A contractor that finishes halls, schools and car parks runs its own machines and pays for their repairs. Its crews sand and paint high walls from scaffolds, which is slow, dusty and tiring. It needs a self-driving wall finishing robot that one person can supervise. The robot moves along the wall, stops, finishes the strip in front of it and moves on. It is delivered with a sanding head. Skimming and spraying heads will follow, so a crew must be able to change heads on site with hand tools.

The robot works indoors on bare concrete floors, in plaster dust. It reaches each room through unfinished doorways and over temporary ramps. Some sites have mains power near the wall and others have none. Worn parts should be ordinary trade items where possible, and a site fitter should be able to get at them.

| Need | Target or limit |
|---|---|
| Volume | 200 a year |
| Sanded height, to the pad's edge | 0.3 to 5.0 m |
| Sprayed height, with the later head | 6.0 m |
| Head carried | 10 kg |
| Push on the wall, at any height | 100 N |
| Bumps and hollows followed without stopping | 10 mm |
| Doorway passed, with everything that swings | 1,050 mm wide, 2,000 mm high |
| Ramp | 1:12, driven in both directions |
| Mass, ready to work | 300 kg at most |
| Mains supply | 220 V, 3,000 W |
| Work without mains | 5 h |
| Sanding dust | collected at the tool, class M filter on board |
| Cost to build | about €30,000 |

# The design

**What the wall asks of the machine**

The push sets the stability. With the sanding pad's centre at 5.5 m, 100 N gives 550 Nm at the floor. The doorway limits both the footprint and the folded height. Spraying at 6 m sets the lift, and sanding at 0.3 m means the arm must also come down in front of the chassis.

**1. Drive on sprung wheels, work on jacks**

Two Ø200 driven wheels sit midway between four castors, so the robot turns on the spot. Each gives 35 Nm / 0.1 m = 350 N. The ramp takes 321 kg x 9.81 / 12 = 262 N in all.

Working on the wheels would let the springs rock the mast. Four self-locking screw jacks therefore lift the chassis 52 mm. The wheels drop 46 mm, so they hang 6 mm clear. With the feet at y ±378, the weight, if centred between them, holds about 321 x 9.81 x 0.378 = 1,190 Nm sideways. Outriggers would hold more, but they need moving skirts and floor space beside the wall.

**2. Six nested mast stages**

The lift needs 3,700 mm. Four moving stages would each travel 925 mm. With 593 mm of overlap they would stand 1,981 mm high, which leaves 19 mm under the lintel on a rough floor. Five moving stages of 740 mm travel stand 1,796 mm high.

- All six stages are cut from one 6063-T6 extrusion, 210 mm wide. One die serves 1,200 lengths a year, which suits the cost aim.
- The web lies in a trough that nests in the stage behind. The section is thus 96 mm deep on a 60 mm pitch, and this depth resists the push.
- Track rollers on eccentric studs take out the play, and screwed acetal pads take the side load.

**3. One screw, then chains**

A screw in every stage would need five motors, four of them with moving cables. Instead, one 25 x 10 ball screw lifts the first stage, and pairs of leaf chains make the others follow equally.

- Stage k moves k times as far as the first. The screw therefore carries (15.2 kg x 15 + 64 kg x 5) x 9.81 = 5.4 kN, or about 6 kN with friction. The drive gives 15 kN.
- The first chain pair carries (15.2 x 10 + 64 x 4) x 9.81 = 4.0 kN, or about 4.5 kN with friction. Each chain has a strength of 22 kN.

**4. A carriage for the low wall**

A carriage runs 850 mm down the last stage on two rails. Its 64 kg weigh 630 N, and the worm-gear hoist is rated at 1,150 N. With the carriage down, the slide out and the arm 60° down, the pad's lower edge is 243 mm above the floor.

The overhang, with the slide out, is about (20 x 0.35 + 17 x 0.65 + 17 x 1.0 + 10 x 1.66) x 9.81 = 510 Nm. Two Ø5 dowels a side, 109 mm apart, pass it from gusset to carriage plate at 2.3 kN each. That is 74 MPa of bearing pressure in the 6.35 mm gusset.

**5. Arm joints**

| Axis | Needed | Rated |
|---|---|---|
| Slide | 100 N | 700 N |
| Swivel, tool turned 90°, pad loaded at its edge | 100 N x (1.01 + 0.11) m = 112 Nm | 125 Nm, 280 peak |
| Arm pitch, 30° down, arm's mass taken halfway to the wrist, pad loaded at its lower edge | 84 (head) + 40 (arm) + 34 (push) = 158 Nm | 240 Nm |
| Tool pitch, pad loaded at its lower edge | 37 (head) + 6 (push) = 43 Nm | 85 Nm |
| Tool turn, pad loaded at its edge | 100 N x 0.11 m = 11 Nm | 20 Nm |

The swivel's drive limits its peak to 280 Nm. For arm pitch, the swivel's hollow gear unit is too weak at 137 Nm. I put the pitch motor behind the pivot, where its pinion climbs a fixed sector of 240 mm pitch radius. The motor counterweights the arm a little, and the cross shaft stays hollow for cables.

**6. A tool that gives way**

Stiff axes alone would gouge bumps. The tool bar floats 25 mm on a rail against a spring of 5.9 N/mm that presses with 77 to 224 N. A sensor reads the float, and with the pad facing ahead the slide corrects it. The Ø225 pad also tilts 5° on its rubber hub.

**7. Power, cables and dust**

- Two 48 V, 60 Ah packs lie low at the rear, opposite the arm. A 2,800 W charger also runs the robot from the mains.
- A spring reel feeds one cable to the carriage. The arm's drives, except the one built into the tool's turn actuator, sit in a box under the platform, so only this cable spans the mast. A coiled lead runs back from the carriage to the hoist motor.
- The sanding head's leads pass through a Ø31 tube in the swivel, the Ø23 bore of the cross shaft and the Ø19 bore of the wrist's stub.
- The stop button acts through a two-channel relay on every drive and on both main contactors.
- A class M extractor rides on the deck. Its hose is plugged in on site.

**How the pieces are made**

- **Frame:** S235 tube and laser-cut plate, welded and powder-coated. It is cheap to repair, and its weight lies low.
- **Skirts, body, cowl and boxes:** 5052 sheet of 1.2 to 3 mm, laser-cut or punched, then folded. Apart from the louvres and the small pressed corners, they need no forming tools of their own.
- **Carriage, housing, arm and wrist plates:** 6061-T6 plate, laser-cut. Bearing seats, pilots, dowel holes, counterbores and threads are machined afterwards.
- **Platform beams, arm bridge and hoist pedestal:** sawn extrusions, tapped and, except for the bridge, drilled.
- **Gears and sector:** C45, hobbed and induction-hardened.
- **Arm covers:** vacuum-formed ABS with 3° of draft. They are about 950 mm long, and 200 a hand would not repay injection moulds.
- **Shroud:** spun aluminium.
- **Bought:** motors, gear units, jacks, castors, rails, ball screws, chains, bearings, electrics and sensors.

**Order of assembly**

1. Weld and coat the frame. Fit deck, batteries, extractor, reel and electrical shelves.
2. Fit castors, jacks and wheel sets from below.
3. Build the mast apart: slide in the stages, each but the last followed by its sheaves, set rollers and pads, then fit screw and lift drive. Bolt it to the frame with eight M10 screws and add the braced cowl.
4. Build platform, housing and arm as one unit. Hang it on the rails and join it to the hoist chains.
5. Hang the head on its two keyhole studs and tighten four M6 screws.
6. Close body and skirts, then fit the lidar.

For service, each front side cover slides off after two screws. The arm's driver box comes down after eight.

**Check against the brief**

| Target | Verdict |
|---|---|
| 200 a year | Not shown yet: the chosen processes suit about four robots a week, but the hours of welding, machining and assembly have to be worked out |
| Sanded 0.3 to 5.0 m | Met: 0.24 to 5.6 m, on the jacks |
| Sprayed 6.0 m | To be tested: a gun can stand at about 5.8 m and aim upward |
| 10 kg head | Met on every arm axis |
| 100 N push | Met: with the arm straight, the tool turned 90° and the pad loaded at its edge, the swivel needs 112 Nm. An 80:1 gear unit would give 100 Nm, so I chose the 100:1 of the same size, which is a fifth slower and gives 100 x 100 / 80 = 125 Nm. Upright stability is met, 1,190 against 550 Nm |
| 10 mm bumps and hollows | Missed with the tool turned 90°, where the float does not act; otherwise to be tested: a bump adds 59 N until the slide corrects, and hollows over 4 mm depend on the slide, which helps only with the pad facing ahead. The float must move to the pad's side of the turn axis, with the pad 25 mm further out so that the shroud clears the head plate, and with a softer spring that gives 100 N at mid-travel; the head's added mass has to be worked out |
| Doorway | Met: 941 mm with castors sideways; 1,796 mm high with the carriage lowered 100 mm |
| 1:12 ramp | Foot met, with 27 of the wheels' 46 mm of drop; crest to be tested. It asks for 27 mm of wheel rise, and the swing arms' stop slots allow 150 x sin 12.1° = 31 mm; with 23 a castor pair would lift. At 31 mm each spring is 82 mm long, and 76 on its tighter side. Its coils of 5.6 mm wire touch at 58 mm; with 6 mm wire they would touch at 79. The two wheels then bear about 2.2 kN of the robot's 3.1 kN, and the castors keep the rest |
| 300 kg | Missed: estimated at 321 kg. Saving 21 kg, a third of the mast profiles' 62 kg or over half of the frame's 38 kg, takes both thinner mast walls and an aluminium frame, at a cost in stiffness and repairs: does the buyer want that, or accept 321 kg? |
| 220 V, 3,000 W | To be tested: at its full 2,800 W output the charger must be at least 2,800 / 3,000 = 93% efficient |
| 5 h | Missed at full power: 5,760 Wh allow 1,150 W on average, while sander and extractor alone take 1,200 W, which leaves 4.8 h at best. The mean draw in real work, drives and electronics included, is to be worked out and tested; above 1,150 W it takes larger packs, which add mass |
| Dust | Class M filter fitted; suction through the long hose to be tested |
| Self-driving, one supervisor | To be tested: lidar, cameras and computer are fitted, but the control software isn't part of the model |
| Heads changed with hand tools | Met for the sanding head: four M6 screws, its plugs and the hose. The later heads must be drawn to fit the same studs |
| Work in plaster dust | To be tested: filters guard the body and the driver box, but chains and rails run in the open, and their cleaning has to be planned |
| Worn parts | Wheels, chains, bearings, belt and pad are trade items; gears and sheaves are made to drawing. How a fitter reaches the mast's inner rollers and sheaves has to be worked out |
| €30,000 | Not costed: parts and labour must be priced before release. The shared mast extrusion, folded sheet, flat plate and formed covers serve it |

Weak spots, of which the first awaits the buyer's answer on the mass and the last one on repairs:

- The stiff mast costs mass. Even so, 100 N at full height should move the pad about 9 mm, an estimate still to be tested.
- If the float were pressed fully in at the top, 224 N x 5.5 m = 1,230 Nm would exceed what holds the robot upright. The control therefore backs the pad off once the float reads 170 N, which is 170 x 5.5 = 935 Nm. A 10 mm bump met at 100 N stays below that, at 159 N. With the tool turned, the float reads only part of the push, and at 90° none of it, while the swivel's peak could press with 280 / 1.01 = 277 N, or 277 x 5.5 = 1,525 Nm. The control must therefore also back the pad off once the jacks' load cells show 935 Nm, which moves 935 / 0.756 = 1,240 N from one side's feet to the other's; whether that is quick enough is to be tested. Because the control can fail, a safety-rated monitor on the jacks' load cells must also cut the drives before a foot lifts. Its threshold has to be worked out, and so has a safe way to mute it while the robot drives with its feet up. The model that follows has neither this monitor nor the moved float; they, the costing and the buyer's answer on the mass hold up its release.
- Gussets and carriage plate are reamed as a set, so a spare gusset must be dowelled anew. Can the buyer's fitters ream on site, or should spares come as a whole set?

design.py (build123d, millimetres) builds the pieces and their assembly, and ends with product, the parts list, where each made piece names the folder of its shop programs. Its other words: bodies: what moves as one, the first standing still; joins: how the copies of a body hold; joints: a tree, each at 0 in the pose drawn; stops: copies that meet at the end of a range; couples: gears, screws, belts and cables; rolls: how it runs on the floor; springs: their two ends; cables: drawn only; order: each copy with the way it comes from, and how far; show: about six seconds of the product at work; along: threaded on before the wire is fixed; yearly: how many are made in a year; spec: the ratings, loads, sizes and flows of such a product; drives: what moves each axis; tools: tool points with their payload; tolerances: datums, sizes and fits that matter, by piece. Part 1 of 7:

FILE: design.py
"""Dafang wall finishing robot with its sanding head.

x runs forward from the tail, y to the robot's left, z up from the floor. Chassis pieces are drawn on that datum, mast pieces on
their stage's foot, platform pieces on the carriage, arm pieces on the pitch axis; turned, repeated and bought pieces on their own axis.
"""

import math
from contextlib import contextmanager
from dataclasses import dataclass, replace
from functools import cache

from build123d import *


UP, DOWN, LEFT, RIGHT, AHEAD, BACK = (0, 0, 1), (0, 0, -1), (0, 1, 0), (0, -1, 0), (1, 0, 0), (-1, 0, 0)
SIDES = {"left": 1, "right": -1}

# Stock
GAUGE_18, GAUGE_16, GAUGE_14, GAUGE_13, GAUGE_11 = 1.21, 1.52, 1.9, 2.28, 3.04
PLATE_6, PLATE_8, PLATE_10, PLATE_13, PLATE_16, PLATE_19 = 6.35, 7.94, 9.53, 12.7, 15.88, 19.05
STEEL, SHAFT_STEEL, ALLOY, SHEET_ALLOY, EXTRUSION_ALLOY = "mild steel S235", "steel C45", "aluminium 6061-T6", "aluminium 5052-H32", "aluminium 6063-T6"
YELLOW, GREY, SLATE, BLACK, DARK_RED = "#f6ae3c paint", "#48484a paint", "#56565a paint", "#1e1e20 paint", "#5a1c1e paint"

# Screws; those in drives, hubs and guides, and the shaft nuts, are set with medium threadlocker
CAP, BUTTON, FLAT_HEAD, GRUB = "ISO4762", "ISO7380", "ISO10642", "ISO4026"
SCREW_NAME = {CAP: "Cap screw", BUTTON: "Button screw", FLAT_HEAD: "Countersunk screw", GRUB: "Set screw"}
PITCH = {3: 0.5, 4: 0.7, 5: 0.8, 6: 1, 8: 1.25, 10: 1.5, 12: 1.75}
CLEARANCE = {3: 3.4, 4: 4.5, 5: 5.5, 6: 6.6, 8: 9, 10: 11}
CAP_HEAD = {3: 5.5, 4: 7, 5: 8.5, 6: 10, 8: 13, 10: 16}
BUTTON_HEAD = {3: 5.7, 4: 7.6, 5: 9.5, 6: 10.5, 8: 14}
HEX_KEY = {3: 2, 4: 2.5, 5: 3, 6: 4, 8: 5, 10: 6}
CLINCH = {4: (5.4, 7.9), 5: (6.4, 8.7)}  # shank, body
PANEL_HOLE, STUD_D, LEAD_IN, BACKLASH, BEARING_GRIP = 22.3, 5, 0.5, 0.2, 0.02

# Chassis
RIM_REAR, RIM_FRONT, RIM_Y, RIM_TOP, RIM_H = 1, 1599, 422, 323, 40
CORNER_X, CORNER_Y, NOSE_R, NOSE_X, RIM_JOINT_X = 68, 370, 25, 1392, 125
RIM_LOW, DECK_TOP = RIM_TOP - RIM_H, RIM_TOP + GAUGE_11
BEARER, TUBE_WALL, BEARER_XS = 40, 2, (365, 860, 1040, 1335)
LONG_TUBE, LONG_Y, LONG_ENDS = (40, 60), 120, (30, 1570)
AXLE_TUBE, AXLE_HALF, AXLE_TOP = (60, 40), 415, RIM_LOW - LONG_TUBE[1]
PAD, PAD_HOLES = (100, 85), (80, 60)  # the usual castor plate
CASTOR_XS, CASTOR_Y, CASTOR_D, CASTOR_W, CASTOR_TRAIL = (210, 1531), 378, 135, 40, 25
CASTOR_Z = AXLE_TOP - AXLE_TUBE[1] - PLATE_8
POST, POST_PITCH, BRACE_POST_X, MAST_POST_XS = (60, 30), 34, 156, (462, 664)
JACK_XS, JACK_Y, JACK_Z, JACK_STROKE = (BEARER_XS[0], BEARER_XS[3]), CASTOR_Y, RIM_LOW - PLATE_8, 115  # as far out as the closed skirt allows; they do not run outward
RAM_TOP, RAM_END, CELL_H, FOOT_D, FOOT_H = 20, 178, 18, 50, 16
WHEEL_X, WHEEL_D, WHEEL_W, WHEEL_BORE, WHEEL_SEAT = 890, 200, 50, 22, 40
PIVOT_X, PIVOT_Z, SWING_Y, SWING, DROP, STOP_ARM = BEARER_XS[2], 85, 295, 12.1, 17.5, 48
SWING_ARM = [(-212, 70, 6), (-212, -30, 30), (68, -30, 12), (68, 25, 12), (-40, 25, 30), (-95, 70, 20)]
HANGER_FORK = [(x, RIM_LOW - PIVOT_Z + z) for x, z in ((34, -3), (34, 30), (20.2, 30), (20.2, 0))]
HANGER = [(-22, -24, 10), (70, -24, 10), (70, 30, 20), *HANGER_FORK, *[(-x, z) for x, z in reversed(HANGER_FORK)]]
BOSS_D, BOSS_L, PIN_D, PIN_L, BUSH_D = 30, 57, 12, 75, 16  # the boss keeps its end play between the coated hangers
SPRING_X, SPRING_D, SPRING_WIRE, SPRING_FREE, SEAT_T = BEARER_XS[1], 60, 5.6, 218, 5
SPRING_LOW = PIVOT_Z + SWING_ARM[0][1] + SEAT_T
SPRING_FITTED = RIM_LOW - SEAT_T - SPRING_LOW
GEAR_WELL, GEAR_GUARD, GUARD_FLANGE = (414, 660, 82), (412, 676, 96, 245), 24
DECK_WAYS, DECK_WAY_D = {"left": (570, 250), "right": (570, -250)}, 42
RIVET_NUT = (6, 6.9, 10.5, 4.5)  # body, head, length, thread

# Skirts and lidar
SKIRT_T, SKIRT_LOW, SKIRT_TOP, ARCH_Z, SKIRT_SCREW_Z = GAUGE_14, 62, 303, 150, 294
SKIRT_SCREW_XS = [95 + 318 * k for k in range(5)]
SIDE_SKIRT = [(CORNER_X + 0.5, SKIRT_TOP), (CORNER_X + 0.5, SKIRT_LOW), (87, SKIRT_LOW, 6), (87, ARCH_Z, 10), (325, ARCH_Z, 15), (325, SKIRT_LOW, 15), (NOSE_X - 0.5, SKIRT_LOW, 15), (NOSE_X - 0.5, SKIRT_TOP)]
REAR_SKIRT = [(CORNER_Y, SKIRT_TOP), (CORNER_Y, SKIRT_LOW), (340, SKIRT_LOW, 6), (340, ARCH_Z, 10), (158, ARCH_Z, 10), (125, 72, 15)]
LIDAR_PANEL_Y, LIDAR_PANEL_LOW, LIDAR_Z, LIDAR_X, LIDAR_D, OVERALL_L = 245, 215, 300, 1633, 54, 1665
FRONT_SKIRT = [(LIDAR_PANEL_Y + 0.5, LIDAR_PANEL_LOW - 0.5), (LIDAR_PANEL_Y + 0.5, SKIRT_TOP), (RIM_Y, SKIRT_TOP), (RIM_Y, ARCH_Z - 3), (272, ARCH_Z - 3, 10), (272, SKIRT_LOW, 15)]
LIDAR_WAY_D, LIDAR_WAY_Z, LIGHT_WAY_D = 14, RIM_LOW - 10, 9
LIGHT_Z, LIGHT_H, LIGHT_Y, LIGHT_RUN, LIGHT_WAY_Y = 240, 16, 152, 68, 200

# Body covers, to their inner faces
SKIN = GAUGE_16
WALL_Y, WALL_REAR, WALL_LOW, WALL_TOP = RIM_Y - SKIN, RIM_REAR + SKIN, DECK_TOP + SKIN, 642
SHOULDER_Z, ROOF_Z, BEVEL_IN, SEAM_X, FLANGE = 679, 719.5, 37, 531, 22
LOBE_X, LOBE_R, LOBE_INNER_Y, WINDOW_Y = 1007, 72, 157, 262
LOBE_CENTRE, LOBE_OUTER_R = (LOBE_X - LOBE_R, SHOULDER_Z - LOBE_R), LOBE_R + ROOF_Z - SHOULDER_Z
LOBE_FRONT, LOBE_FOOT = LOBE_CENTRE[0] + LOBE_OUTER_R, (27, 165, 370)
LOBE_STUDS, LOBE_STUD_NECK = [(x, WALL_Y - 13) for x in (580, 770, 960)], 7  # with two screws out, a lobe slides off these sideways
BODY_LOUVRE, BODY_LOUVRE_X, BODY_LOUVRE_ZS = (82, 12, 6), 171, [430 + 21 * k for k in range(4)]
FAN, FAN_T, FAN_HOLES, MAT_T = 120, 25, 105, 3  # one behind each set of louvres blows filtered air in, which keeps the dust out at the open lobes
FAN_AT = (BODY_LOUVRE_X, sum(BODY_LOUVRE_ZS) / len(BODY_LOUVRE_ZS))
STOP_BUTTON, KEY_SWITCH, READY_LAMP, INLET = (-227, 592), (-291, 592), (-156, 616), (0, 391)
LID_STUD, AERIAL, DUST_PORT = (341, 210), (95, 330), (793, 466)
PORT_SEAL, PORT_GROOVE = (35, 2, -42), 3  # the O-ring's bore, cord and place, and its groove's width
SENSOR_Y, SENSOR_R, SENSOR_SIZE = 209, 92, 96

# Cowl, to its inner faces, and the braces in it
COWL_SLOPE, COWL_FOOT, COWL_LOW, COWL_TOP = 73.5, (208.5, 721), 715, 1638.5
COWL_Y, COWL_BEVEL, COWL_R, COWL_FLANGE_Y, COWL_FLANGE_TOP = 154, 30, 10, 107, 1505
NOTCH_LOW, NOTCH_HIGH, FLOOR_SLOPE, ROOF_SLOPE = (421, 1040), (512, 1353), 6.5, -43
COWL_BAR_ZS, BEACON_X, BEACON_D, EYE_Z, CHARGE_LAMP_ZS = (900, 1400), 536, 52, 833, (880, 901, 922)
BRACE, BRACE_WALL, BRACE_Y, BRACE_LEAN, BRACE_TOP = (50, 30), 1.5, 75, 16, 1566
BRACE_FOOT_Z, BRACE_HEAD_Z, BRACE_HEAD_YS, LUG_H = DECK_TOP + PLATE_6, 1542, (67, 145), 30

# Electrics in the body
SHELF_XS, SHELF_YS, SHELF_Z, SHELF_FOOT = (80, 520), (161, 374), 530, 19
SHELF_TOP = SHELF_Z + GAUGE_18
BATTERY, BATTERY_AT = (300, 185, 180), (240, 267)
EXTRACTOR_SIZE, EXTRACTOR_AT = (300, 200, 240), (800, 285)
REEL_AT, REEL_D, REEL_CORE, REEL_W, REEL_CABLE = (815, -224, 560), 310, 200, 110, 16
PULLEY_AT, PULLEY_D, PULLEY_RIM, PULLEY_W = (950, -144, 374), 10 * REEL_CABLE, 174, 24  # turns the reel's cable up the mast
BOARD, BOARD_HOLES, BOARD_T, STANDOFF_H = (120, 90), (112, 82), 1.6, 8
BOARD_PLUGS = {"supply": (-50, 18), "stop": (-50, 1), "bus": (-50, -16), "lamps": (50, 16), "beacon": (50, -16), **{f"jack {k + 1}": (25 * k - 37.5, -36) for k in range(4)}}
DEVICES = {  # length, width, height
    "Charger": (220, 110, 62), "Converter": (130, 76, 36), "Breaker": (120, 80, 90), "Contactor": (56, 56, 66), "Safety relay": (24, 80, 92),
    "Bus block": (110, 40, 34), "Computer": (130, 96, 48), "Router": (60, 88, 26), "Lift drive": (140, 86, 44), "Servo drive": (100, 66, 26),
    "Stepper drive": (100, 66, 26), "Fuse block": (110, 40, 34), "Arm fuse block": (110, 40, 26), "Brake chopper": (130, 76, 44), "Network switch": (60, 50, 20),
}
POWER_SHELF = [("Charger", 205, 312), ("Breaker", 430, 325), ("Contactor", 168, 207), ("Contactor", 228, 207), ("Safety relay", 285, 207), ("Bus block", 440, 205), ("Fuse block", 440, 253)]
DECK_DEVICES = [("Converter", 275, 45), ("Brake chopper", 275, -45)]
CONTROL_SHELF = [("Servo drive", 150, -328), ("Servo drive", 280, -328), ("Lift drive", 430, -322), ("Computer", 160, -220), ("Router", 275, -220)]

# Mast: six stages of one extruded section, each running in the channels of the one behind it
# Two boxes stand at the sides and the web lies in a trough that nests in the stage behind: the section is 96 deep, with 2.9e6 mm4 fore and aft
MAST_X, MAST_Z, STAGE_PITCH, STAGE_L, STROKE = 578, DECK_TOP + PLATE_19, 60, 1333, 740
STAGE_DEPTH, STAGE_HALF, STAGE_R, CAP_H, CAP_INNER_Y = 56, 105, 3, 48, 68
BOX_Y, BOX_BACK, BOX_FACE, BOX_SIDE, TRACK_Y, PORT_PITCH = 84, 6, 8, 3, 70, 18
TROUGH_Y, TROUGH_WALL, TROUGH_END, WEB_BACK, WEB, WEB_PORT_Y = 66, 5, 1270, -40, 4, 59  # the first stage's trough ends under the beacon
STAGE_MID, PORT_Y = STAGE_DEPTH / 2, (BOX_Y + STAGE_HALF) / 2
WEB_MID, WEB_FRONT = WEB_BACK + WEB / 2, WEB_BACK + WEB
ROLLER_D, ROLLER_X, ROLLER_PITCH, TRACK_W, ECCENTRIC = 22, 39, 44, 22.5, 0.2  # of each pair one is set against either flank
ROLLER_TOP = STAGE_L - STROKE - ROLLER_D / 2  # the top roller stops on the cap
ROLLER_ZS = (15, 15 + ROLLER_PITCH, ROLLER_TOP - ROLLER_PITCH, ROLLER_TOP)
PAD_ZS, SIDE_PLAY = (sum(ROLLER_ZS[:2]) / 2, sum(ROLLER_ZS[2:]) / 2), 0.05  # the side pads are screwed out to this and locked
LEAF_CHAIN, LEAF_YS, SHEAVE_D, SHEAVE_RIM, SHEAVE_W, SHEAVE_Z = 12, (21, 41), 76, 74, 18, 7  # BL422, 22 kN; the first pair bears 4.5 kN
SHEAVE_NOTCH, AXLE_FLAT_Y = (51, 38, 7), 50  # half width, depth, corner
ANCHOR, ANCHOR_ZS, ANCHOR_BOLT_L, TAKE_UP, CLEVIS_H = (30, 20, 90), (220, 1200), 125, 15, 28
ANCHOR_BOLT_X = STAGE_PITCH - WEB / 2 - SHEAVE_D / 2
FOOT_PLATE, LIFT_LEAD, LIFT_SCREW_D, LIFT_SCREW_X = (394, 728, 140), 10, 25, (STAGE_PITCH - WEB) / 2
NUT_BLOCK_W, NUT_BLOCK_HS, BLOCK_REACH, NUT_BACK = 98, (60, 120), 53, 8  # its tall, wide back spreads the screw's 6 kN over the web
NUT_Z, STEADY_Z, LIFT_SHOULDER, LIFT_GEAR_Z = 32, 900, -9, -62
LIFT_MODULE, LIFT_TEETH, SHAFT_D = 2, (36, 72), 22
B6000, B6004, B6304, B6804, B6805, B6807 = (10, 26, 8), (20, 42, 12), (20, 52, 15), (20, 32, 7), (25, 37, 7), (35, 47, 7)
JOURNAL_PLAY, END_FLOAT = 0.02, 1  # the far end of each ball screw slides in its bearing, and its shoulder stands clear

# Secondary lift on the last stage
RAIL, RAIL_PITCH, GUIDE, GUIDE_HOLES, STOP_D, STOP_H = (15, 15), 60, (34, 61, 28), 26, 16, 22  # size 15
CARRIAGE_Z, CARRIAGE_TRAVEL, CARRIAGE_GUIDE_ZS = 1412, 850, (-47, 53)
LIFT_RAIL_L = CARRIAGE_TRAVEL + CARRIAGE_GUIDE_ZS[1] - CARRIAGE_GUIDE_ZS[0] + GUIDE[1]
LIFT_RAIL_Z = CARRIAGE_Z - MAST_Z + CARRIAGE_GUIDE_ZS[1] + (GUIDE[1] - LIFT_RAIL_L) / 2
LINK, LINK_H, LINK_W, CHAIN_ROLLER, SPROCKET_TEETH, CHAIN_LINKS, CHAIN_Y = 9.525, 8.2, 8.5, 6.35, 21, 296, 35  # chain 06B-1, 13.5 over its pins
CHAIN_RUN = (CHAIN_LINKS - SPROCKET_TEETH) / 2
SPROCKET_D, SPROCKET_W, SPROCKET_X, IDLER_Z = LINK / math.sin(math.pi / SPROCKET_TEETH), 10, 71.25, 34
HOIST_Z = STAGE_L + IDLER_Z - CHAIN_RUN * LINK
IDLER_D, HOIST_X, HOIST_FOOT, HOIST_HOLES = 16, 29.5, (126, 92, 4), (108, 72)
PEDESTAL_H, PEDESTAL_HALVES, PEDESTAL_WALLS = 100, (50, 33, 64), (8, 5)  # back, box, front
EAR = [(0, 0, 3), (84, 0, 20), (84, 60, 18), (66, 60), (66, 118, 8), (0, 118, 8)]

# Platform, from the carriage's rear face and the top of its beams
PLATFORM_X = MAST_X + 5 * STAGE_PITCH + STAGE_DEPTH + GUIDE[2]
CARRIAGE = [(126, -94, 4), (126, 83, 4), (62, 83), (62, 102, 4)]
BEAM_Y, BEAM_OUTER_Y, BEAM_H, BEAM_LIP, BEAM_END, BEAM_PORT_ZS = 88, 126, 46, 16, 748, (-14, -35)
GUSSET = [(-6, 38, 3), (85, 38), (113, 28), (205, 28, 3), (205, -BEAM_H), (120, -BEAM_H), (120, -92, 3), (-6, -92, 3)]
TIE_HOLE_D, TIE_HOLES = 4.5, [(22, -70), (103, -70)]  # for cable ties
GUSSET_DOWEL_D, GUSSET_DOWELS, DOWEL_L = 5, [(PLATE_13 / 2, z) for z in (-81, 28)], 20  # they take the arm's moment in shear
END_PLATE_TOP, CARRIAGE_WAY, WAY_D = 22, (PULLEY_AT[1] + PULLEY_D / 2, -70), 24
K2_H, K2_HALF, K2_L, K2_T = 6.5, 13.5, 17.6, 1.2  # attachment links of ISO 606 chain; two in each chain carry the carriage
K2_ZS = [MAST_Z + HOIST_Z + (link + 0.5) * LINK - CARRIAGE_Z for link in (98, 114)]
CARRIAGE_WAYS = [CARRIAGE_WAY, (-CARRIAGE_WAY[0], CARRIAGE_WAY[1])]
TRAY_WAYS = [(y, z - 5) for y, z in CARRIAGE_WAYS]
SLIDE_TRAVEL, SLIDE_RAIL_Y, SLIDE_GUIDE_XS = 320, 102, (238, 397.5)
SLIDE_RAIL_L = BEAM_END - SLIDE_GUIDE_XS[0] + GUIDE[1] / 2
SLIDE_PLATE, SLIDE_TOP, SLIDE_SIDE = (206, 436, 135), GUIDE[2] + PLATE_10, [(214, 2, 3), (464, 2, 3), (464, 30, 3), (440, 37.5), (214, 37.5)]
SLIDE_SCREW_AT, SLIDE_SCREW_D, SLIDE_LEAD, BULKHEAD_XS, SLIDE_NUT_XS = (57, -22), 16, 5, (112, 176), (216, 246)
BOX_XS, BOX_FLOOR, BOX_BAND, BOX_R, BOX_SCREW_XS = (165, 758), -119, 22, 4, (201, 264, 665, 729)
BOX_LOUVRE, BOX_LOUVRE_XS, BOX_LOUVRE_ZS = (76, 10, 5), {1: (270, 666), -1: (480, 666)}, (-83, -104)
BOX_FILTER, BOX_FILTER_PITCH, SCREEN_BAR, SCREEN_BAR_AT, SCREEN_BAR_HOLES = (112, 40, 6), 100, (36, 34, 8), (425, -91), (24, 22)  # what the screws in the box's walls hold
BOX_WALL_Y = BEAM_OUTER_Y - GAUGE_18
BOX_DEVICES = [*[("Servo drive", x, y) for x in (240, 355) for y in (-76, 0, 76)], ("Stepper drive", 470, 0), ("Arm fuse block", 520, 80), ("Converter", 660, 62)]
BOX_LID, BOX_LID_Z, LID_SLOT, BRUSH = (189.5, 755, 123), -BEAM_H - SKIN - GAUGE_18, (430, 44), (8, 4)
REAR_COVER_XS, BULKHEAD_HALF = (BULKHEAD_XS[0], 200), 31
PUMP_AT, PUMP_XS, PUMP_D, PUMP_COVER = (197, 3), (330, 553, 728), (110, 90), (145, 236, -40, 49)

# Swivel
SWIVEL_X = 1300
WAVE_32 = {"flange": (147, 11), "body": (115, 32.5), "output": (97, 25), "input": (54, 40.5), "bore": 36, "pilot": (50, 3)}
WAVE_25 = {"flange": (115, 9), "body": (90, 27.5), "output": (76, 21), "input": (42, 34.5), "bore": 29, "pilot": (38, 3)}
STATOR_LEAD_R, CABLE_TUBE, TUBE_ZS, TUBE_BOSS = 38, (31, 34), (-92, 20), 40
SWIVEL_RATIO, STATOR, ROTOR, MOTOR_ZS, CAN_LOW = 100, (90, 63), (62, 54), (-45.5, -65.5), -80

# Pitch housing, from the pitch axis
PITCH_X, PITCH_Z, PITCH_RANGE = 1385, 1580, (-15, 60)
HOUSING_Y, HOUSING_R, HOUSING_FRONT, HOUSING_TOP, HOUSING_STEP, NOSE_COVER_XS = 50, 228, 62, 170, -50, (48, 133.5)
HOUSING_INNER_Y, HOUSING_FLOOR = HOUSING_Y - PLATE_10, CARRIAGE_Z + SLIDE_TOP + WAVE_32["output"][1] + PLATE_10 - PITCH_Z
SWIVEL_PLATE, HOUSING_WINDOW = (-225, 40, 56), [(-26, 42, 4), (44, 42, 4), (44, 69, 4), (2, 69, 4)]
PITCH_MODULE, PITCH_TEETH, SECTOR_GAPS, SECTOR_INNER = 2.5, (34, 192), (58, 108), 195
SECTOR_Y, POST_X = HOUSING_INNER_Y - PLATE_13, -PITCH_MODULE * sum(PITCH_TEETH) / 2
STANDOFF_D, STANDOFF_R, STANDOFF_ANGLES, ARC_COVER_ANGLES = 16, 216.5, (114, 154, 194), (104, 203)
CROSS_POST_D, CROSS_POSTS = 10, [(-160, -84), (-101, 87), (-42, 87), (-70, 153)]
SECTOR_DOWEL_D, SECTOR_DOWEL_ANGLES = 6, (134, 174)  # they hold the gears' centre distance
SECTOR_SLOT = (8, SECTOR_DOWEL_D + 0.02)  # the upper dowel stands in a slot that points at the lower one
TOP_BOX, TOP_BOX_LOW, TOP_BOX_LEG, HAT = (-40.5, 135.5, 128.5, 245.5), 167, (38, 131, 106), (-15.5, 88.5, 36.5, 263.5)  # inner faces
TOP_DECK, BOX_ROOF = HOUSING_TOP + PLATE_6, TOP_BOX[3] + SKIN
SCANNER_AT, SCANNER_WINDOW, LENS_Z, RANGE_LASER_Y, CAMERA_WINDOW, SONAR_X, STUB_AERIAL_Y = (3, 194), (84, 18), 213, -100, (82, 22), 50, 114
TOP_DEVICES = [("Network switch", 5, 78)]

# Arm
CHEEK_Y, COVER_YS, RAMP_XS, COVER_WALL, COVER_DRAFT, COVER_R, COVER_WASHER = 60, (101, 111), (-64, 28), 2.2, 3, 5, 1
COVER_GAP, COVER_END_GAP, COVER_HOLE = 0.3, 1.5, 5.2  # a cover is held at the wrist, and shrinks and grows toward the rear
CHEEK_FACE, WRIST_X, REAR_R, WRIST_R, TAPER_X = CHEEK_Y + PLATE_10, 550, 46, 72.5, 200
CHEEK_NOTCH = [(121, -REAR_R, 20), (153, -28, 20), (238, -28, 20), (262, -REAR_R, 20)]
BOSS_CAP_DS, BOSS_CAP_HOLE, CROSS_SHAFT_END, CROSS_SHAFT_BORE, CROSS_SHAFT_WINDOW, SHAFT_NUT_H = (42, 84), 25, 30, 23, (56, 20), 7
BRIDGE, BRIDGE_PORT_IN = (170, 262, -20, 42), 7
POST_SIZE, POST_WALL, POST_R, POST_ZS, COLLAR_ZS, COLLAR_WALL, POST_TOP = 80, 3, 9, (48, 245), (232, 251), 2.5, 275
PINION_YS = (SECTOR_Y - 1.5, SECTOR_Y - 1.5 + PLATE_16)
THICK_WASHER, SHAFT_SHORT = (8.4, 23, 4), 1  # the pitch shaft's step and end stop short, so that its screw clamps pinion, sleeve and inner ring
CENTRE_HOLE = (8.4, 6)  # the plain mouth of a DIN 332 centre hole with an M8 thread
STEPPER_WAY, STEPPER_WAY_D = (0, -6), 8
WRIST_RATIO, BELT_PITCH, BELT_TEETH, BELT_SPAN, BELT_YS, STEPPER_Y, MOUNT, MOUNT_FACE = 100, 5, (20, 30), 237.4, (96, 105), 82, (86, 66), 87
VALVE, VALVE_POST_XS = (-148, -6, 112, 163.5, 30), (-125, -85)

# Wrist and head, from the wrist axis
YOKE_Y = CHEEK_Y - WAVE_25["output"][1]
YOKE_INNER_Y, YOKE_HALF, YOKE_R = YOKE_Y - PLATE_10, 60, 38
BAR_XS, BAR_W, BAR_TOP, BAR_LOW, BAR_WALLS, BAR_WINDOW_XS, BAR_EYE_X = (-158, 270), 60, -57.5, -89.5, (7, 3), (-95, 150), -138
MINI_GUIDE, MINI_RAIL_H, MINI_GUIDE_X, FLOAT = (32, 58.8, 16), 10, 30, 25
YOKE_LOW = BAR_TOP + MINI_GUIDE[2]
FLOAT_Z, FLOAT_ROD_L, FLOAT_SPRING, FLOAT_FREE = YOKE_LOW + PLATE_13 / 2, 80, (16, 2.2), 83
MINI_RAIL_XS, LUG_FRONT = (-62, MINI_GUIDE_X + MINI_GUIDE[1] / 2 + FLOAT), YOKE_HALF + FLOAT_ROD_L
HEAD_REAR, HEAD_HALF, HEAD_TOP, TURN_X, TURN_DRIVE = 165, 36, BAR_TOP + PLATE_10, 375, (70, 62)
HEAD_STUD_XS, HEAD_STUD_L, KEYHOLE = (178, 258), 10, (8.2, 14, 16)  # slot, entry, slide
STUB_BORE, FLOAT_SENSOR = 19, (46, 103, 10, 24)
GUARD_X, GUARD_HALF, GUARD_TOP, GUARD_SLOT = 203, 57, 139, (28, 44, 78, 18)
TABLE_XS, TABLE_HALF, TABLE_LOW = (332, 392), 66, HEAD_TOP + 3
SANDER_Z, SANDER_D, SANDER_REAR, SPINDLE_Z, SHROUD_X, SHROUD_D, SHROUD_DEPTH, PAD_D = 80, 124, 295, 50, 415, 280, 38, 225
SANDER_BOW_XS, SANDER_BOW_Y, SANDER_BOW_Z = (GUARD_X + 17, SANDER_REAR - 46), -70, 150  # the sander's lead stands in a bow ahead of the guard, which pays out as the head turns
SHROUD_T, SPIGOT_AT, SPIGOT_D, SPIGOT_L = GAUGE_13, (-91, 74), 36, 80  # 11 clear of the motor, for the hose's cuff


ABOVE, BELOW = (Align.CENTER, Align.CENTER, Align.MIN), (Align.CENTER, Align.CENTER, Align.MAX)
CUT = Mode.SUBTRACT


def facing(point, way):
    """A place whose z axis points that way."""
    return Plane(origin=point, x_dir=LEFT if abs(tuple(way)[0]) > 1e-6 else AHEAD, z_dir=way).location


def side(y):
    """Sketch plane (x, z) at y; it extrudes to the right."""
    return Plane.XZ.offset(-y)


def polar(radius, angle, centre=(0, 0)):
    return centre[0] + radius * math.cos(math.radians(angle)), centre[1] + radius * math.sin(math.radians(angle))


def circle(diameter, count, start=0, centre=(0, 0)):
    return [polar(diameter / 2, start + 360 * k / count, centre) for k in range(count)]


def grid(us, vs):
    return [(u, v) for u in us for v in vs]


def square(u, v, centre=(0, 0)):
    return grid((centre[0] - u / 2, centre[0] + u / 2), (centre[1] - v / 2, centre[1] + v / 2))


def rectangle(u0, u1, v0, v1, *radius):
    return [(u0, v0, *radius), (u1, v0, *radius), (u1, v1, *radius), (u0, v1, *radius)]


def symmetric(half):
    """An outline from its half with u > 0."""
    return [*half, *[(-p[0], *p[1:]) for p in reversed(half)]]


def meet(p, p_angle, q, q_angle):
    """Where two lines cross, each given by a point and its angle."""
    (ax, ay), (bx, by) = polar(1, p_angle), polar(1, q_angle)
    return polar(((q[0] - p[0]) * by - (q[1] - p[1]) * bx) / (ax * by - ay * bx), p_angle, p)


def at_x(x, points):
    return [(x, *p) for p in points]


def at_y(y, points):
    return [(p[0], y, *p[1:]) for p in points]


def at_z(z, points):
    return [(p[0], p[1], z, *p[2:]) for p in points]


def flat_face(points):
    """A face through corners (x, y, z) or (x, y, z, radius)."""
    corners, ends, edges = [Vector(p[:3]) for p in points], [], []
    for k, p in enumerate(points):
        here = corners[k]
        if len(p) == 3:
            ends.append((here, here))
            continue
        a, b = (corners[k - 1] - here).normalized(), (corners[(k + 1) % len(points)] - here).normalized()
        half = math.radians(a.get_angle(b)) / 2
        ends.append((here + a * (p[3] / math.tan(half)), here + b * (p[3] / math.tan(half))))
        edges.append(Edge.make_three_point_arc(ends[k][0], here + (a + b).normalized() * (p[3] / math.sin(half) - p[3]), ends[k][1]))
    edges += [Edge.make_line(ends[k - 1][1], ends[k][0]) for k in range(len(points)) if (ends[k - 1][1] - ends[k][0]).length > 1e-6]
    return Face(Wire(edges))


def outline(points, mode=Mode.ADD):
    """Adds the outline through (u, v) or (u, v, radius) to the open sketch."""
    face = flat_face(at_z(0, points))
    add(face if face.normal_at().Z > 0 else -face, mode=mode)


def rounds(diameter, centres, mode=CUT):
    with Locations(*centres):
        Circle(diameter / 2, mode=mode)


def block(x0, x1, y0, y1, z0, z1, mode=Mode.ADD):
    with Locations(((x0 + x1) / 2, (y0 + y1) / 2, (z0 + z1) / 2)):
        Box(abs(x1 - x0), abs(y1 - y0), abs(z1 - z0), mode=mode)


def rod(diameter, start, end, at=((0, 0),), axis="z", mode=Mode.ADD):
    """Cylinders from start to end along an axis, at places across it."""
    spread, way = {"x": (at_x, AHEAD), "y": (at_y, LEFT), "z": (at_z, UP)}[axis]
    with Locations(*[facing(p, way) for p in spread((start + end) / 2, at)]):
        Cylinder(diameter / 2, abs(end - start), mode=mode)


def bore(diameter, start, end, at=((0, 0),), axis="z"):
    rod(diameter, start, end, at, axis, CUT)


def seat(diameter, mouth, floor, at=((0, 0),), axis="z"):
    """A fitting bore with a lead-in at its mouth."""
    bore(diameter, mouth, floor, at, axis)
    spread, way = {"x": (at_x, AHEAD), "y": (at_y, LEFT), "z": (at_z, UP)}[axis]
    with Locations(*[facing(p, Vector(way) * math.copysign(1, mouth - floor)) for p in spread(mouth, at)]):
        Cone(diameter / 2, diameter / 2 + LEAD_IN, LEAD_IN, align=BELOW, mode=CUT)


def bearing_seat(sizes):
    """The bore that grips a bearing's outer ring, N7."""
    return round(sizes[1] - BEARING_GRIP, 2)


def turned(profile, mode=Mode.ADD):
    """Revolves a profile of (diameter, z) about z."""
    revolve(flat_face([(p[0] / 2, 0, *p[1:]) for p in profile]), Axis.Z, mode=mode)


def box_section(width, height, wall):
    RectangleRounded(width, height, 2 * wall)
    RectangleRounded(width - 2 * wall, height - 2 * wall, wall, mode=CUT)


def key(diameter, width, start, end, keyway=False):
    """A parallel key on a shaft along z, or its way in a hub (DIN 6885)."""
    block(0, diameter / 2 + 0.4 * width + 0.2 * keyway, -width / 2, width / 2, start, end, CUT if keyway else Mode.ADD)


def gear_face(module, teeth, first=0, last=None, inner=0):
    """Involute teeth of 20 degrees with a gap on the x axis; with last, a sector from gap to gap."""
    pitch, edges, ends = module * teeth / 2, [], []
    base, root, tip = pitch * math.cos(math.radians(20)), pitch - 1.25 * module, pitch + module
    involute = lambda r: math.degrees(math.tan(a := math.acos(min(base / r, 1))) - a)
    half = lambda r: math.degrees((math.pi * module - BACKLASH) / 4 / pitch) + involute(pitch) - involute(r)
    for k in range(first, last or teeth):
        flanks = [[polar(r, 360 * (k + 0.5) / teeth + s * half(r)) for r in (root, pitch, tip)] for s in (-1, 1)]
        edges += [Edge.make_three_point_arc(*flanks[0]), Edge.make_line(flanks[0][2], flanks[1][2]), Edge.make_three_point_arc(*flanks[1])]
        ends += [flanks[0][0], flanks[1][0]]
    edges += [Edge.make_line(ends[k], ends[k + 1]) for k in range(1, len(ends) - 1, 2)]
    if last:
        rim = [polar(inner, 360 * k / teeth) for k in (first, (first + last) / 2, last)]
        roots = [polar(root, 360 * k / teeth) for k in (first, last)]
        edges += [*Wire.make_polygon([ends[0], roots[0], rim[0]], False).edges(), Edge.make_three_point_arc(*rim), *Wire.make_polygon([rim[2], roots[1], ends[-1]], False).edges()]
    else:
        edges.append(Edge.make_line(ends[-1], ends[0]))
    return Face(Wire(edges))


def fold(thickness, outward, facets, radii=None, relieved=()):
    """Folded sheet on flat facets, its thickness on the outward side of the first.

    Each facet is bent from the first earlier one that shares an edge with it, at one thickness of radius or at radii[its number];
    other shared edges stay open as narrow seams. The bends of the relieved facets stop short of their corners.
    """
    loops = [[Vector(p[:3]) for p in f] for f in facets]
    normal = lambda loop: sum((a.cross(b) for a, b in zip(loop, loop[1:] + loop[:1])), Vector()).normalized()
    sides = lambda loop: list(zip(loop, loop[1:] + loop[:1]))
    faces, bends = [flat_face(f) for f in facets], []
    if normal(loops[0]).dot(Vector(outward)) < 0:
        loops[0].reverse()

    def shared(j, k):
        for a, b in sides(loops[j]):
            along = (b - a).normalized()
            for c, d in sides(loops[k]):
                own, other = (0, (b - a).length), sorted(((c - a).dot(along), (d - a).dot(along)))
                if max((c - a).cross(along).length, (d - a).cross(along).length) < 1e-3 and min(own[1], other[1]) - max(0, other[0]) > 1:
                    return a, along, own, other, (d - c).dot(along) > 0

    def trim(k, origin, along, inward, start, end, depth):
        corners = [origin + along * s + inward * w for s, w in ((start, -1), (end, -1), (end, depth), (start, depth))]
        faces[k] = faces[k].cut(flat_face([tuple(c) for c in corners])).faces().sort_by(SortBy.AREA)[-1]

    for k in range(1, len(facets)):
        for count, (j, (origin, along, own, other, same_way)) in enumerate([(j, s) for j in range(k) if (s := shared(j, k))]):
            if count == 0 and same_way:
                loops[k].reverse()
            into = {j: normal(loops[j]).cross(along), k: along.cross(normal(loops[k]))}
            start, end = max(own[0], other[0]), min(own[1], other[1])
            if count:
                for i in into:
                    trim(i, origin, along, into[i], start - 1, end + 1, 0.3)
                continue
            angle, hollow = 180 - into[j].get_angle(into[k]), into[k].dot(normal(loops[j])) > 0
            radius = (radii or {}).get(k, thickness) + thickness * hollow
            setback = radius * math.tan(math.radians(angle) / 2)
            for i, span in ((j, own), (k, other)):
                runs_on = (span[0] < start - 0.01, span[1] > end + 0.01)
                trim(i, origin, along, into[i], start - 3 * setback * (not runs_on[0]), end + 3 * setback * (not runs_on[1]), setback)
                for goes, s in zip(runs_on, (start - 1.5 * thickness, end)):
                    if goes:  # bend relief
                        trim(i, origin, along, into[i], s, s + 1.5 * thickness, setback + thickness)
            bends.append((j, origin, along, into, start + 1.5 * (k in relieved), end - 1.5 * (k in relieved), setback, angle, radius if hollow else -radius))
    solids = [Solid.extrude(face, normal(loop) * thickness) for face, loop in zip(faces, loops)]
    for j, origin, along, into, start, end, setback, angle, radius in bends:
        for i, inward in into.items():
            spots = [(Vector(v) - origin).dot(along) for v in faces[i].vertices() if abs((Vector(v) - origin).dot(inward) - setback) < 1e-3]
            start, end = max(start, min(spots)), min(end, max(spots))
        root, out = origin + into[j] * setback, normal(loops[j])
        section = flat_face([tuple(root + along * s + out * w) for s, w in ((start, 0), (end, 0), (end, thickness), (start, thickness))])
        solids.append(Solid.revolve(section, angle, Axis(root + out * radius, along * -math.copysign(1, radius))))
    return solids[0].fuse(*solids[1:], tol=1e-4).clean()


def louvres(places, length, width, height, thickness):
    """Punched louvres; each place lies on the sheet's outer face, and the hood opens toward its -y."""
    x, y = length / 2, width / 2
    a, b, c, d, e, f = (-x, -y, 0), (x, -y, 0), (x, y, 0), (-x, y, 0), (height - x, -y, height), (x - height, -y, height)
    hood = Solid(Shell([flat_face(p) for p in ([a, d, c, b], [a, b, f, e], [b, c, f], [c, d, e, f], [d, a, e])]))
    with Locations(*places):
        add(hood)
        add(Pos(0, 0, -thickness) * hood, mode=CUT)


@dataclass(frozen=True)
class Screws:
    """Like screws: each seat is the point under a head and the way the head looks; grip is what they pass before their thread."""

    standard: str
    d: float
    length: float
    grip: float
    seats: tuple
    sunk: float = 0

    def at(self, *places):
        moved = lambda place, p: (place * Pos(p)).position
        return replace(self, seats=tuple((moved(place, p), moved(place, p + w) - moved(place, p)) for place in places for p, w in self.seats))

    def some(self, start, end=None):
        return replace(self, seats=self.seats[start:end])

    def right(self):
        return replace(self, seats=tuple((Vector(p.X, -p.Y, p.Z), Vector(w.X, -w.Y, w.Z)) for p, w in self.seats))

    def both(self):
        return replace(self, seats=self.seats + self.right().seats)

    def places(self, depth=0):
        return [facing(p - w * depth, w) for p, w in self.seats]

    def nuts(self):
        return [facing(p - w * self.grip, -w) for p, w in self.seats]

    def threads(self):
        return [thread(self.d, tuple(p - w * self.grip), tuple(p - w * (self.length + 1.5))) for p, w in self.seats]


def screws(standard, d, length, grip, way, points, sunk=0):
    return Screws(standard, d, length, grip, tuple((Vector(p), Vector(way)) for p in points), sunk)


def thread(d, start, end, male=False, pitch=None):
    return {"male": male, "d": d, "pitch": pitch or PITCH[d], "from": start, "to": end}


def clearance(*sets):
    """Clearance holes, with the counterbore or countersink that the head takes."""
    for s in sets:
        with Locations(*s.places()):
            Cylinder(CLEARANCE[s.d] / 2, s.grip, align=BELOW, mode=CUT)
            if s.sunk:
                Cylinder(CAP_HEAD[s.d] / 2 + 0.5, s.sunk, align=ABOVE, mode=CUT)
            if s.standard == FLAT_HEAD:
                Cone(0.12 * s.d, 1.12 * s.d, s.d, align=BELOW, mode=CUT)


def tapped(*sets, wall=None):
    """Threads at their major diameter: through a wall, or blind with the tap drill running on."""
    for s in sets:
        depth, core = s.length - s.grip + 2 * PITCH[s.d], round(s.d - PITCH[s.d] + 0.01, 1) / 2
        with Locations(*s.places(s.grip)):
            Cylinder(s.d / 2, wall or depth, align=BELOW, mode=CUT)
        if not wall:
            with Locations(*s.places(s.grip + depth)):
                Cylinder(core, 2 * PITCH[s.d], align=BELOW, mode=CUT)
            with Locations(*s.places(s.grip + depth + 2 * PITCH[s.d])):
                Cone(0, core, 0.6 * core, align=BELOW, mode=CUT)


def threaded(*sets):
    """The tapped holes of a bought unit."""
    for s in sets:
        tapped(s, wall=s.length - s.grip + 1.5)


def clinched(*sets):
    """Holes for self-clinching nuts in the last sheet that the screws pass."""
    for s in sets:
        with Locations(*s.places()):
            Cylinder(CLINCH[s.d][0] / 2, s.grip + 0.5, align=BELOW, mode=CUT)


def stud_holes(places, thickness, d=STUD_D):
    """Holes for self-clinching studs; each place lies on the sheet's far face and looks along its stud."""
    with Locations(*places):
        Cylinder(d / 2, thickness, align=ABOVE, mode=CUT)


PIECES = {}


def piece_name(make):
    return make.__name__[5:].replace("_", " ").capitalize()


def made(material, finish, **more):
    def register(make):
        PIECES[piece_name(make)] = {"folder": make.__name__[5:], "material": material, "finish": finish, **more}
        return cache(make)

    return register


def bought(name, material=None, finish=None, grams=None, threads=None, **more):
    def register(make):
        entry = {"bought": name, "material": material, "finish": finish, "grams": grams, "threads": threads, **more}
        PIECES[piece_name(make)] = {word: value for word, value in entry.items() if value}
        return cache(make)

    return register


# ---- Screws, each set shared by the pieces that it joins

DECK_SCREWS = screws(FLAT_HEAD, 4, 16, GAUGE_11, UP, at_z(DECK_TOP, grid([0], (-385, 0, 385))))
GEAR_GUARD_HOLES = grid((GEAR_GUARD[0] - 14, GEAR_GUARD[1] + 14), (60, -60))
GEAR_GUARD_STUDS = [facing(p, DOWN) for p in at_z(DECK_TOP, GEAR_GUARD_HOLES)]
PULLEY_HOLES = grid([36], (-32, 32))
PULLEY_STUDS = [Pos(PULLEY_AT[0] + x, PULLEY_AT[1] + y, RIM_TOP) for x, y in PULLEY_HOLES]
PAD_SCREWS = screws(CAP, 8, 12, 4, DOWN, at_z(-4, square(*PAD_HOLES)))
POST_SCREWS = screws(CAP, 10, 45, GAUGE_11 + PLATE_19, UP, at_z(RIM_H + GAUGE_11 + PLATE_19, grid((-POST_PITCH / 2, POST_PITCH / 2), [0])))
BRACE_FOOT_SCREWS = screws(CAP, 10, 30, GAUGE_11 + PLATE_6, UP, at_z(DECK_TOP + PLATE_6, square(POST_PITCH, 2 * LONG_Y, (BRACE_POST_X, 0))))
MAST_POSTS = [Pos(x, y, RIM_LOW) for x, y in grid(MAST_POST_XS, (LONG_Y, -LONG_Y))]
SIDE_SKIRT_SCREWS = screws(BUTTON, 5, 10, SKIRT_T + GAUGE_11, LEFT, at_y(RIM_Y + SKIRT_T, grid(SKIRT_SCREW_XS, [SKIRT_SCREW_Z])))
NOSE_SCREWS = screws(BUTTON, 5, 10, SKIRT_T + GAUGE_11, LEFT, [(1414, RIM_Y + SKIRT_T, SKIRT_SCREW_Z)]).both()
FRONT_SKIRT_SCREWS = screws(BUTTON, 5, 10, SKIRT_T + GAUGE_11, AHEAD, [(RIM_FRONT + SKIRT_T, 318, SKIRT_SCREW_Z)]).both()
REAR_SKIRT_SCREWS = screws(BUTTON, 5, 10, SKIRT_T + GAUGE_11, BACK, at_x(RIM_REAR - SKIRT_T, grid((-318, 0, 318), [SKIRT_SCREW_Z])))
LIDAR_PANEL_SCREWS = screws(BUTTON, 5, 10, 2 * GAUGE_11, AHEAD, [(RIM_FRONT + GAUGE_11, 200, SKIRT_SCREW_Z - 3)]).both()
REAR_RIM_SCREWS, FRONT_RIM_SCREWS = (REAR_SKIRT_SCREWS, SIDE_SKIRT_SCREWS.some(0, 1).both()), (NOSE_SCREWS, FRONT_SKIRT_SCREWS, LIDAR_PANEL_SCREWS)
LIDAR_SCREWS = screws(CAP, 3, 10, GAUGE_11 + 3, DOWN, at_z(-GAUGE_11, square(28, 28)))
GEARBOX_SCREWS = screws(CAP, 6, 20, PLATE_10, UP, at_z(PLATE_10, circle(70, 4, 45)))
WHEEL_SCREW = screws(CAP, 8, 20, 4, UP, [(0, 0, WHEEL_SEAT + WHEEL_W + 3)])
SIDE_PANEL_SCREWS = screws(BUTTON, 5, 10, GAUGE_11 + SKIN, DOWN, at_z(RIM_TOP, grid((120, 300, 480), [WALL_Y - 13])))
REAR_PANEL_SCREWS = screws(BUTTON, 5, 10, GAUGE_11 + SKIN, DOWN, at_z(RIM_TOP, grid([WALL_REAR + 13], (-280, 0, 280))))
LOBE_SCREWS = screws(BUTTON, 5, 10, GAUGE_11 + SKIN, UP, at_z(DECK_TOP + SKIN, grid([LOBE_FRONT + 19], (LOBE_FOOT[1] + 25, LOBE_FOOT[2] - 25))))

SHELF_SCREWS = screws(BUTTON, 5, 10, GAUGE_11 + GAUGE_18, DOWN, at_z(RIM_TOP, grid((SHELF_XS[0] - 11, SHELF_XS[1] + 11), (SHELF_YS[0] + 25, SHELF_YS[1] - 25))))
BATTERY_SCREWS = screws(BUTTON, 6, 12, GAUGE_11, DOWN, at_z(-GAUGE_11, square(150, 110)))
EXTRACTOR_SCREWS = screws(BUTTON, 6, 12, GAUGE_11, DOWN, at_z(-GAUGE_11, square(240, 150)))
REEL_SCREWS = screws(BUTTON, 6, 12, GAUGE_11, DOWN, at_z(RIM_TOP - REEL_AT[2], square(160, 44, (0, -100))))
LID_SCREW = screws(CAP, 6, 16, SKIN, UP, [(*LID_STUD, ROOF_Z + SKIN)])
LID_POST_SCREW = screws(BUTTON, 6, 12, GAUGE_18, DOWN, [(*LID_STUD, SHELF_Z)])
SENSOR_SCREWS = screws(CAP, 4, 20, 14 + SKIN, UP, at_z(14, square(SENSOR_SIZE - 16, SENSOR_SIZE - 16)))
EARTH_SCREW = screws(BUTTON, 5, 8, 2, UP, [(0, 0, 2)])
PANEL_EARTH, SHELF_EARTH = Pos(WALL_REAR + 13, 70, WALL_LOW) * Rot(0, 0, 90), Pos(125, 215, SHELF_TOP)
LID_PINS = [(x, WALL_Y - 11) for x in (130, 480)]  # studs in the side panels locate the lids
BOARD_SCREWS = screws(BUTTON, 3, 6, BOARD_T, UP, at_z(STANDOFF_H + BOARD_T, square(*BOARD_HOLES)))
BATTERIES = [Pos(BATTERY_AT[0], s * BATTERY_AT[1], DECK_TOP) for s in (1, -1)]
EXTRACTOR, REEL, BASE_BOARD = Pos(*EXTRACTOR_AT, DECK_TOP), Pos(REEL_AT), Pos(440, -220, SHELF_Z)
DECK_EARTH, FRAME_EARTH = Pos(600, 330, DECK_TOP), Pos(BRACE_POST_X, 0, BRACE_FOOT_Z)
DECK_STUDS = [DECK_EARTH * Pos(0, 0, -GAUGE_11), *GEAR_GUARD_STUDS, *PULLEY_STUDS]


def device_screws(name, sheet=GAUGE_18):
    (length, width, _), reach = DEVICES[name], {GAUGE_18: 8, GAUGE_11: 10, PLATE_6: 12}[sheet]
    return screws(BUTTON, 4, reach, sheet, DOWN, [(s * (length / 2 - 8), s * (width / 2 - 8), -sheet) for s in (1, -1)])


STAGE_AT = [Pos(MAST_X + k * STAGE_PITCH, 0, MAST_Z) for k in range(6)]
ROLLERS, SIDE_PADS = grid([ROLLER_X - STAGE_PITCH], ROLLER_ZS), grid([ROLLER_X - STAGE_PITCH], PAD_ZS)
LOWER_ANCHORS = {y: [Pos(WEB_BACK, s * y, ANCHOR_ZS[0]) * Rot(0, 0, 180) for s in (1, -1)] for y in LEAF_YS}
UPPER_ANCHORS = {y: [Pos(WEB_FRONT, s * y, ANCHOR_ZS[1]) for s in (1, -1)] for y in LEAF_YS}
NUT_BLOCK, STEADY_BLOCK, PEDESTAL, HOIST = Pos(WEB_BACK, 0, NUT_Z), Pos(WEB_FRONT, 0, STEADY_Z), Pos(WEB_FRONT, 0, HOIST_Z), Pos(HOIST_X, 0, HOIST_Z)
SHEAVE_AXIS = facing((WEB_MID, 0, STAGE_L + SHEAVE_Z), LEFT)
LIFT_SCREW = Pos(WEB_FRONT + LIFT_SCREW_X, 0, 0)
LIFT_MOTOR = LIFT_SCREW * Pos(-LIFT_MODULE * sum(LIFT_TEETH) / 2, 0, 0)
LIFT_RAILS = [facing((STAGE_DEPTH, s * PORT_Y, LIFT_RAIL_Z), AHEAD) for s in (1, -1)]
LIFT_STOPS = [rail * Pos(0, s * (LIFT_RAIL_L + STOP_D) / 2, 0) for s in (-1, 1) for rail in LIFT_RAILS]
CAPS = [Pos(STAGE_MID, 0, STAGE_L) * Rot(0, 0, turn) for turn in (0, 180)]
CAP_BLOCK_SCREWS = screws(CAP, 8, 55, CAP_H - 9, UP, at_z(CAP_H - 9, grid((-PORT_PITCH / 2, PORT_PITCH / 2), [PORT_Y])), 9)
KEEPER_SCREWS = screws(BUTTON, 6, 12, GAUGE_14, LEFT, at_y(STAGE_HALF + GAUGE_14, grid([0], (9, 27))))
EAR_SCREWS = screws(BUTTON, 6, 16, PLATE_6, LEFT, at_y(STAGE_HALF + PLATE_6, grid((-21, 21), (9, 30))))  # clear of the cap's own screws
AXLE_SCREWS = screws(CAP, 6, 30, 2 * SHEAVE_Z, UP, [(WEB_MID, WEB_PORT_Y, STAGE_L + 2 * SHEAVE_Z)]).both()
IDLER_SCREW = screws(BUTTON, 8, 20, PLATE_6, UP, [(0, 0, STAGE_HALF + PLATE_6)])
FOOT_SCREWS = screws(CAP, 8, 30, PLATE_19 - 9, DOWN, at_z(9 - PLATE_19, square(PORT_PITCH, 2 * PORT_Y, (STAGE_MID, 0))), 9)
WEB_FOOT_SCREWS = screws(CAP, 6, 30, PLATE_19 - 7, DOWN, [(WEB_MID, WEB_PORT_Y, 7 - PLATE_19)], 7).both()
ANCHOR_SCREWS = screws(BUTTON, 6, 12, WEB, BACK, [(-WEB, 0, -9 - 24 * k) for k in range(4)])
NUT_BLOCK_SCREWS = screws(BUTTON, 8, 12, WEB, AHEAD, at_x(WEB, grid((-41, 41), (9, 45, NUT_BLOCK_HS[1] - 9))))
STEADY_SCREWS = screws(BUTTON, 6, 16, WEB, BACK, at_x(-WEB, grid((-28, 28), [PLATE_19 / 2])))
LIFT_NUT_SCREWS = screws(CAP, 6, 25, 12, DOWN, at_z(-12, [polar(25.5, s * a) for s in (1, -1) for a in (45, 90, 135)]))
LIFT_SUPPORT_SCREWS = screws(CAP, 6, 35, 22, DOWN, at_z(-PLATE_19 - 22, circle(70, 4, 45)))
LIFT_MOTOR_SCREWS = screws(CAP, 8, 25, 12, UP, at_z(12, circle(145, 4, 45)))
HUB_SCREW = screws(CAP, 6, 16, 2.5, UP, [(0, 0, 2)])
PINION_SCREW = screws(CAP, 8, 20, 3.5, UP, [(0, 0, 3)])
PEDESTAL_SCREWS = screws(BUTTON, 6, 12, WEB, BACK, at_x(-WEB, square(84, 80)))
HOIST_SCREWS = screws(CAP, 6, 12, HOIST_FOOT[2], AHEAD, at_x(HOIST_FOOT[2], square(*HOIST_HOLES)))
GUIDE_SCREWS = screws(CAP, 4, 12, 7, UP, at_z(GUIDE[2] + 7, square(GUIDE_HOLES, GUIDE_HOLES)))
STOP_SCREW = screws(CAP, 5, 30, STOP_H, UP, [(0, 0, STOP_H)])


def rail_screws(length, reach=16):
    count = math.ceil((length - 20) / RAIL_PITCH)
    return screws(CAP, 4, reach, 9.7, UP, [(0, (k - (count - 1) / 2) * RAIL_PITCH, 9.7) for k in range(count)], 5.3)


LIFT_RAIL_SCREWS = rail_screws(LIFT_RAIL_L, 18)
PLATFORM = Pos(PLATFORM_X, 0, CARRIAGE_Z)
CARRIAGE_GUIDES = [facing((-GUIDE[2], y, z), AHEAD) for y, z in grid((PORT_Y, -PORT_Y), CARRIAGE_GUIDE_ZS)]
CARRIAGE_GUIDE_SCREWS = replace(GUIDE_SCREWS, sunk=PLATE_13 - GUIDE_SCREWS.grip).at(*CARRIAGE_GUIDES)
SLIDE_RAILS = [Pos(BEAM_END - SLIDE_RAIL_L / 2, s * SLIDE_RAIL_Y, 0) * Rot(0, 0, 90) for s in (1, -1)]
SLIDE_STOPS = [Pos(BEAM_END - SLIDE_RAIL_L - STOP_D / 2, s * SLIDE_RAIL_Y, 0) for s in (1, -1)]
SLIDE_GUIDES = [Pos(x, y, 0) * Rot(0, 0, 90) for x, y in grid(SLIDE_GUIDE_XS, (SLIDE_RAIL_Y, -SLIDE_RAIL_Y))]
SLIDE_GUIDE_SCREWS = screws(CAP, 4, 14, PLATE_10, UP, at_z(SLIDE_TOP, square(GUIDE_HOLES, GUIDE_HOLES))).at(*SLIDE_GUIDES)
GUSSET_FACE = BEAM_OUTER_Y + PLATE_6
GUSSET_ROOT_SCREWS = screws(FLAT_HEAD, 6, 25, PLATE_6, LEFT, at_y(GUSSET_FACE, grid([PLATE_13 / 2], (-70, -47, -10, 15))))
GUSSET_SCREWS = screws(FLAT_HEAD, 6, 12, PLATE_6, LEFT, at_y(GUSSET_FACE, grid((36, 76), (-8, -38))))
BULKHEAD_SCREWS = screws(FLAT_HEAD, 6, 55, GUSSET_FACE - BEAM_Y, LEFT, at_y(GUSSET_FACE, grid([PLATE_13 / 2], (-8, -38))))
BULKHEADS = [Pos(x, 0, 0) for x in BULKHEAD_XS]
END_SCREWS = screws(BUTTON, 6, 25, PLATE_13, AHEAD, at_x(BEAM_END + PLATE_13, grid([(BEAM_Y + BEAM_OUTER_Y) / 2], BEAM_PORT_ZS)))
K2_HOLES = grid([LINK], (LINK / 2, -LINK / 2))
K2_PLATES = {z: [Pos(PLATE_13, y, z) * Rot(turn, 0, 0) for y in (CHAIN_Y, -CHAIN_Y) for turn in (0, 180)] for z in K2_ZS}
K2_SCREWS = screws(CAP, 3, 6, K2_T, AHEAD, at_x(K2_T, K2_HOLES))
SLIDE_AXIS = facing((0, *SLIDE_SCREW_AT), AHEAD)
SLIDE_MOTOR, SLIDE_SUPPORT, SLIDE_NUT = SLIDE_AXIS * Pos(0, 0, BULKHEAD_XS[0]), SLIDE_AXIS * Pos(0, 0, BULKHEAD_XS[1]) * Rot(0, 0, 45), facing((SLIDE_NUT_XS[1], *SLIDE_SCREW_AT), BACK)
SLIDE_MOTOR_SCREWS = screws(CAP, 5, 20, PLATE_13, UP, at_z(PLATE_13, circle(70, 4, 45)))
SLIDE_SUPPORT_SCREWS = screws(CAP, 4, 20, 10, DOWN, at_z(-10, circle(44, 4, 45)))
SLIDE_NUT_SCREWS = screws(CAP, 5, 20, 10, DOWN, at_z(-10, circle(38, 4, 45)))
SLIDE_BLOCK_SCREWS = screws(CAP, 6, 20, PLATE_10, UP, at_z(SLIDE_TOP, grid([sum(SLIDE_NUT_XS) / 2], (SLIDE_SCREW_AT[0] - 11, SLIDE_SCREW_AT[0] + 11))))
SLIDE_SIDE_SCREWS = screws(FLAT_HEAD, 4, 12, GAUGE_11, LEFT, at_y(SLIDE_PLATE[2] + GAUGE_11, grid((280, 320, 360), [SLIDE_TOP - PLATE_10 / 2 - 0.5])))
BAND_SCREWS = screws(BUTTON, 4, 8, SKIN + GAUGE_18, DOWN, at_z(BOX_LID_Z, grid((235, 465, 695), [BEAM_OUTER_Y - 14])))
REAR_COVER_SCREWS = screws(BUTTON, 4, 8, GAUGE_18, UP, at_z(SLIDE_SCREW_AT[1] + BULKHEAD_HALF + GAUGE_18, grid([PLATE_13 / 2], (-75, 15))))
TRAY_SCREWS = screws(BUTTON, 4, 8, SKIN + GAUGE_18, LEFT, at_y(BEAM_OUTER_Y + SKIN, grid(BOX_SCREW_XS, [-BEAM_H - 13])))
ARM_BOARD = Pos(650, -56, BOX_FLOOR)
BOX_FILTERS = [Plane((x, s * BOX_WALL_Y, sum(BOX_LOUVRE_ZS) / 2), (-s, 0, 0), (0, s, 0)).location for s, xs in BOX_LOUVRE_XS.items() for x in xs]
BOX_FILTER_SCREWS = screws(BUTTON, 3, 6, GAUGE_18, UP, at_z(GAUGE_18, grid((-BOX_FILTER_PITCH / 2, BOX_FILTER_PITCH / 2), [(BOX_LOUVRE_ZS[1] - BOX_LOUVRE_ZS[0]) / 2])))
SCREEN_BAR_PLACE = facing(*at_y(BOX_WALL_Y, [SCREEN_BAR_AT]), LEFT)
SCREEN_BAR_SCREWS = screws(BUTTON, 4, 8, GAUGE_18, UP, at_z(GAUGE_18, square(*SCREEN_BAR_HOLES)))
PUMP_BRACKET_SCREWS = screws(BUTTON, 6, 10, GAUGE_11, LEFT, at_y(BEAM_OUTER_Y + GAUGE_11, grid((360, 440, 520), [-9])))
PUMP_SCREWS = screws(BUTTON, 6, 12, GAUGE_11, DOWN, at_z(PUMP_COVER[2] - GAUGE_11, square(130, 40, (465, PUMP_AT[0]))))
PUMP_COVER_SCREWS = screws(BUTTON, 4, 10, SKIN, UP, at_z(PUMP_COVER[3], grid((420, 520), [PUMP_AT[0]])))
PUMP_BOSSES = grid((520, 546), (-12, 20))
PUMP_WALL_SCREWS = screws(BUTTON, 4, 10, SKIN, LEFT, at_y(PUMP_COVER[1] + SKIN, PUMP_BOSSES))
SWIVEL = Pos(SWIVEL_X - PLATFORM_X, 0, SLIDE_TOP)
SWIVEL_SCREWS = screws(CAP, 5, 30, WAVE_32["flange"][1] + PLATE_10, UP, at_z(WAVE_32["flange"][1], circle(132, 12, 15)))
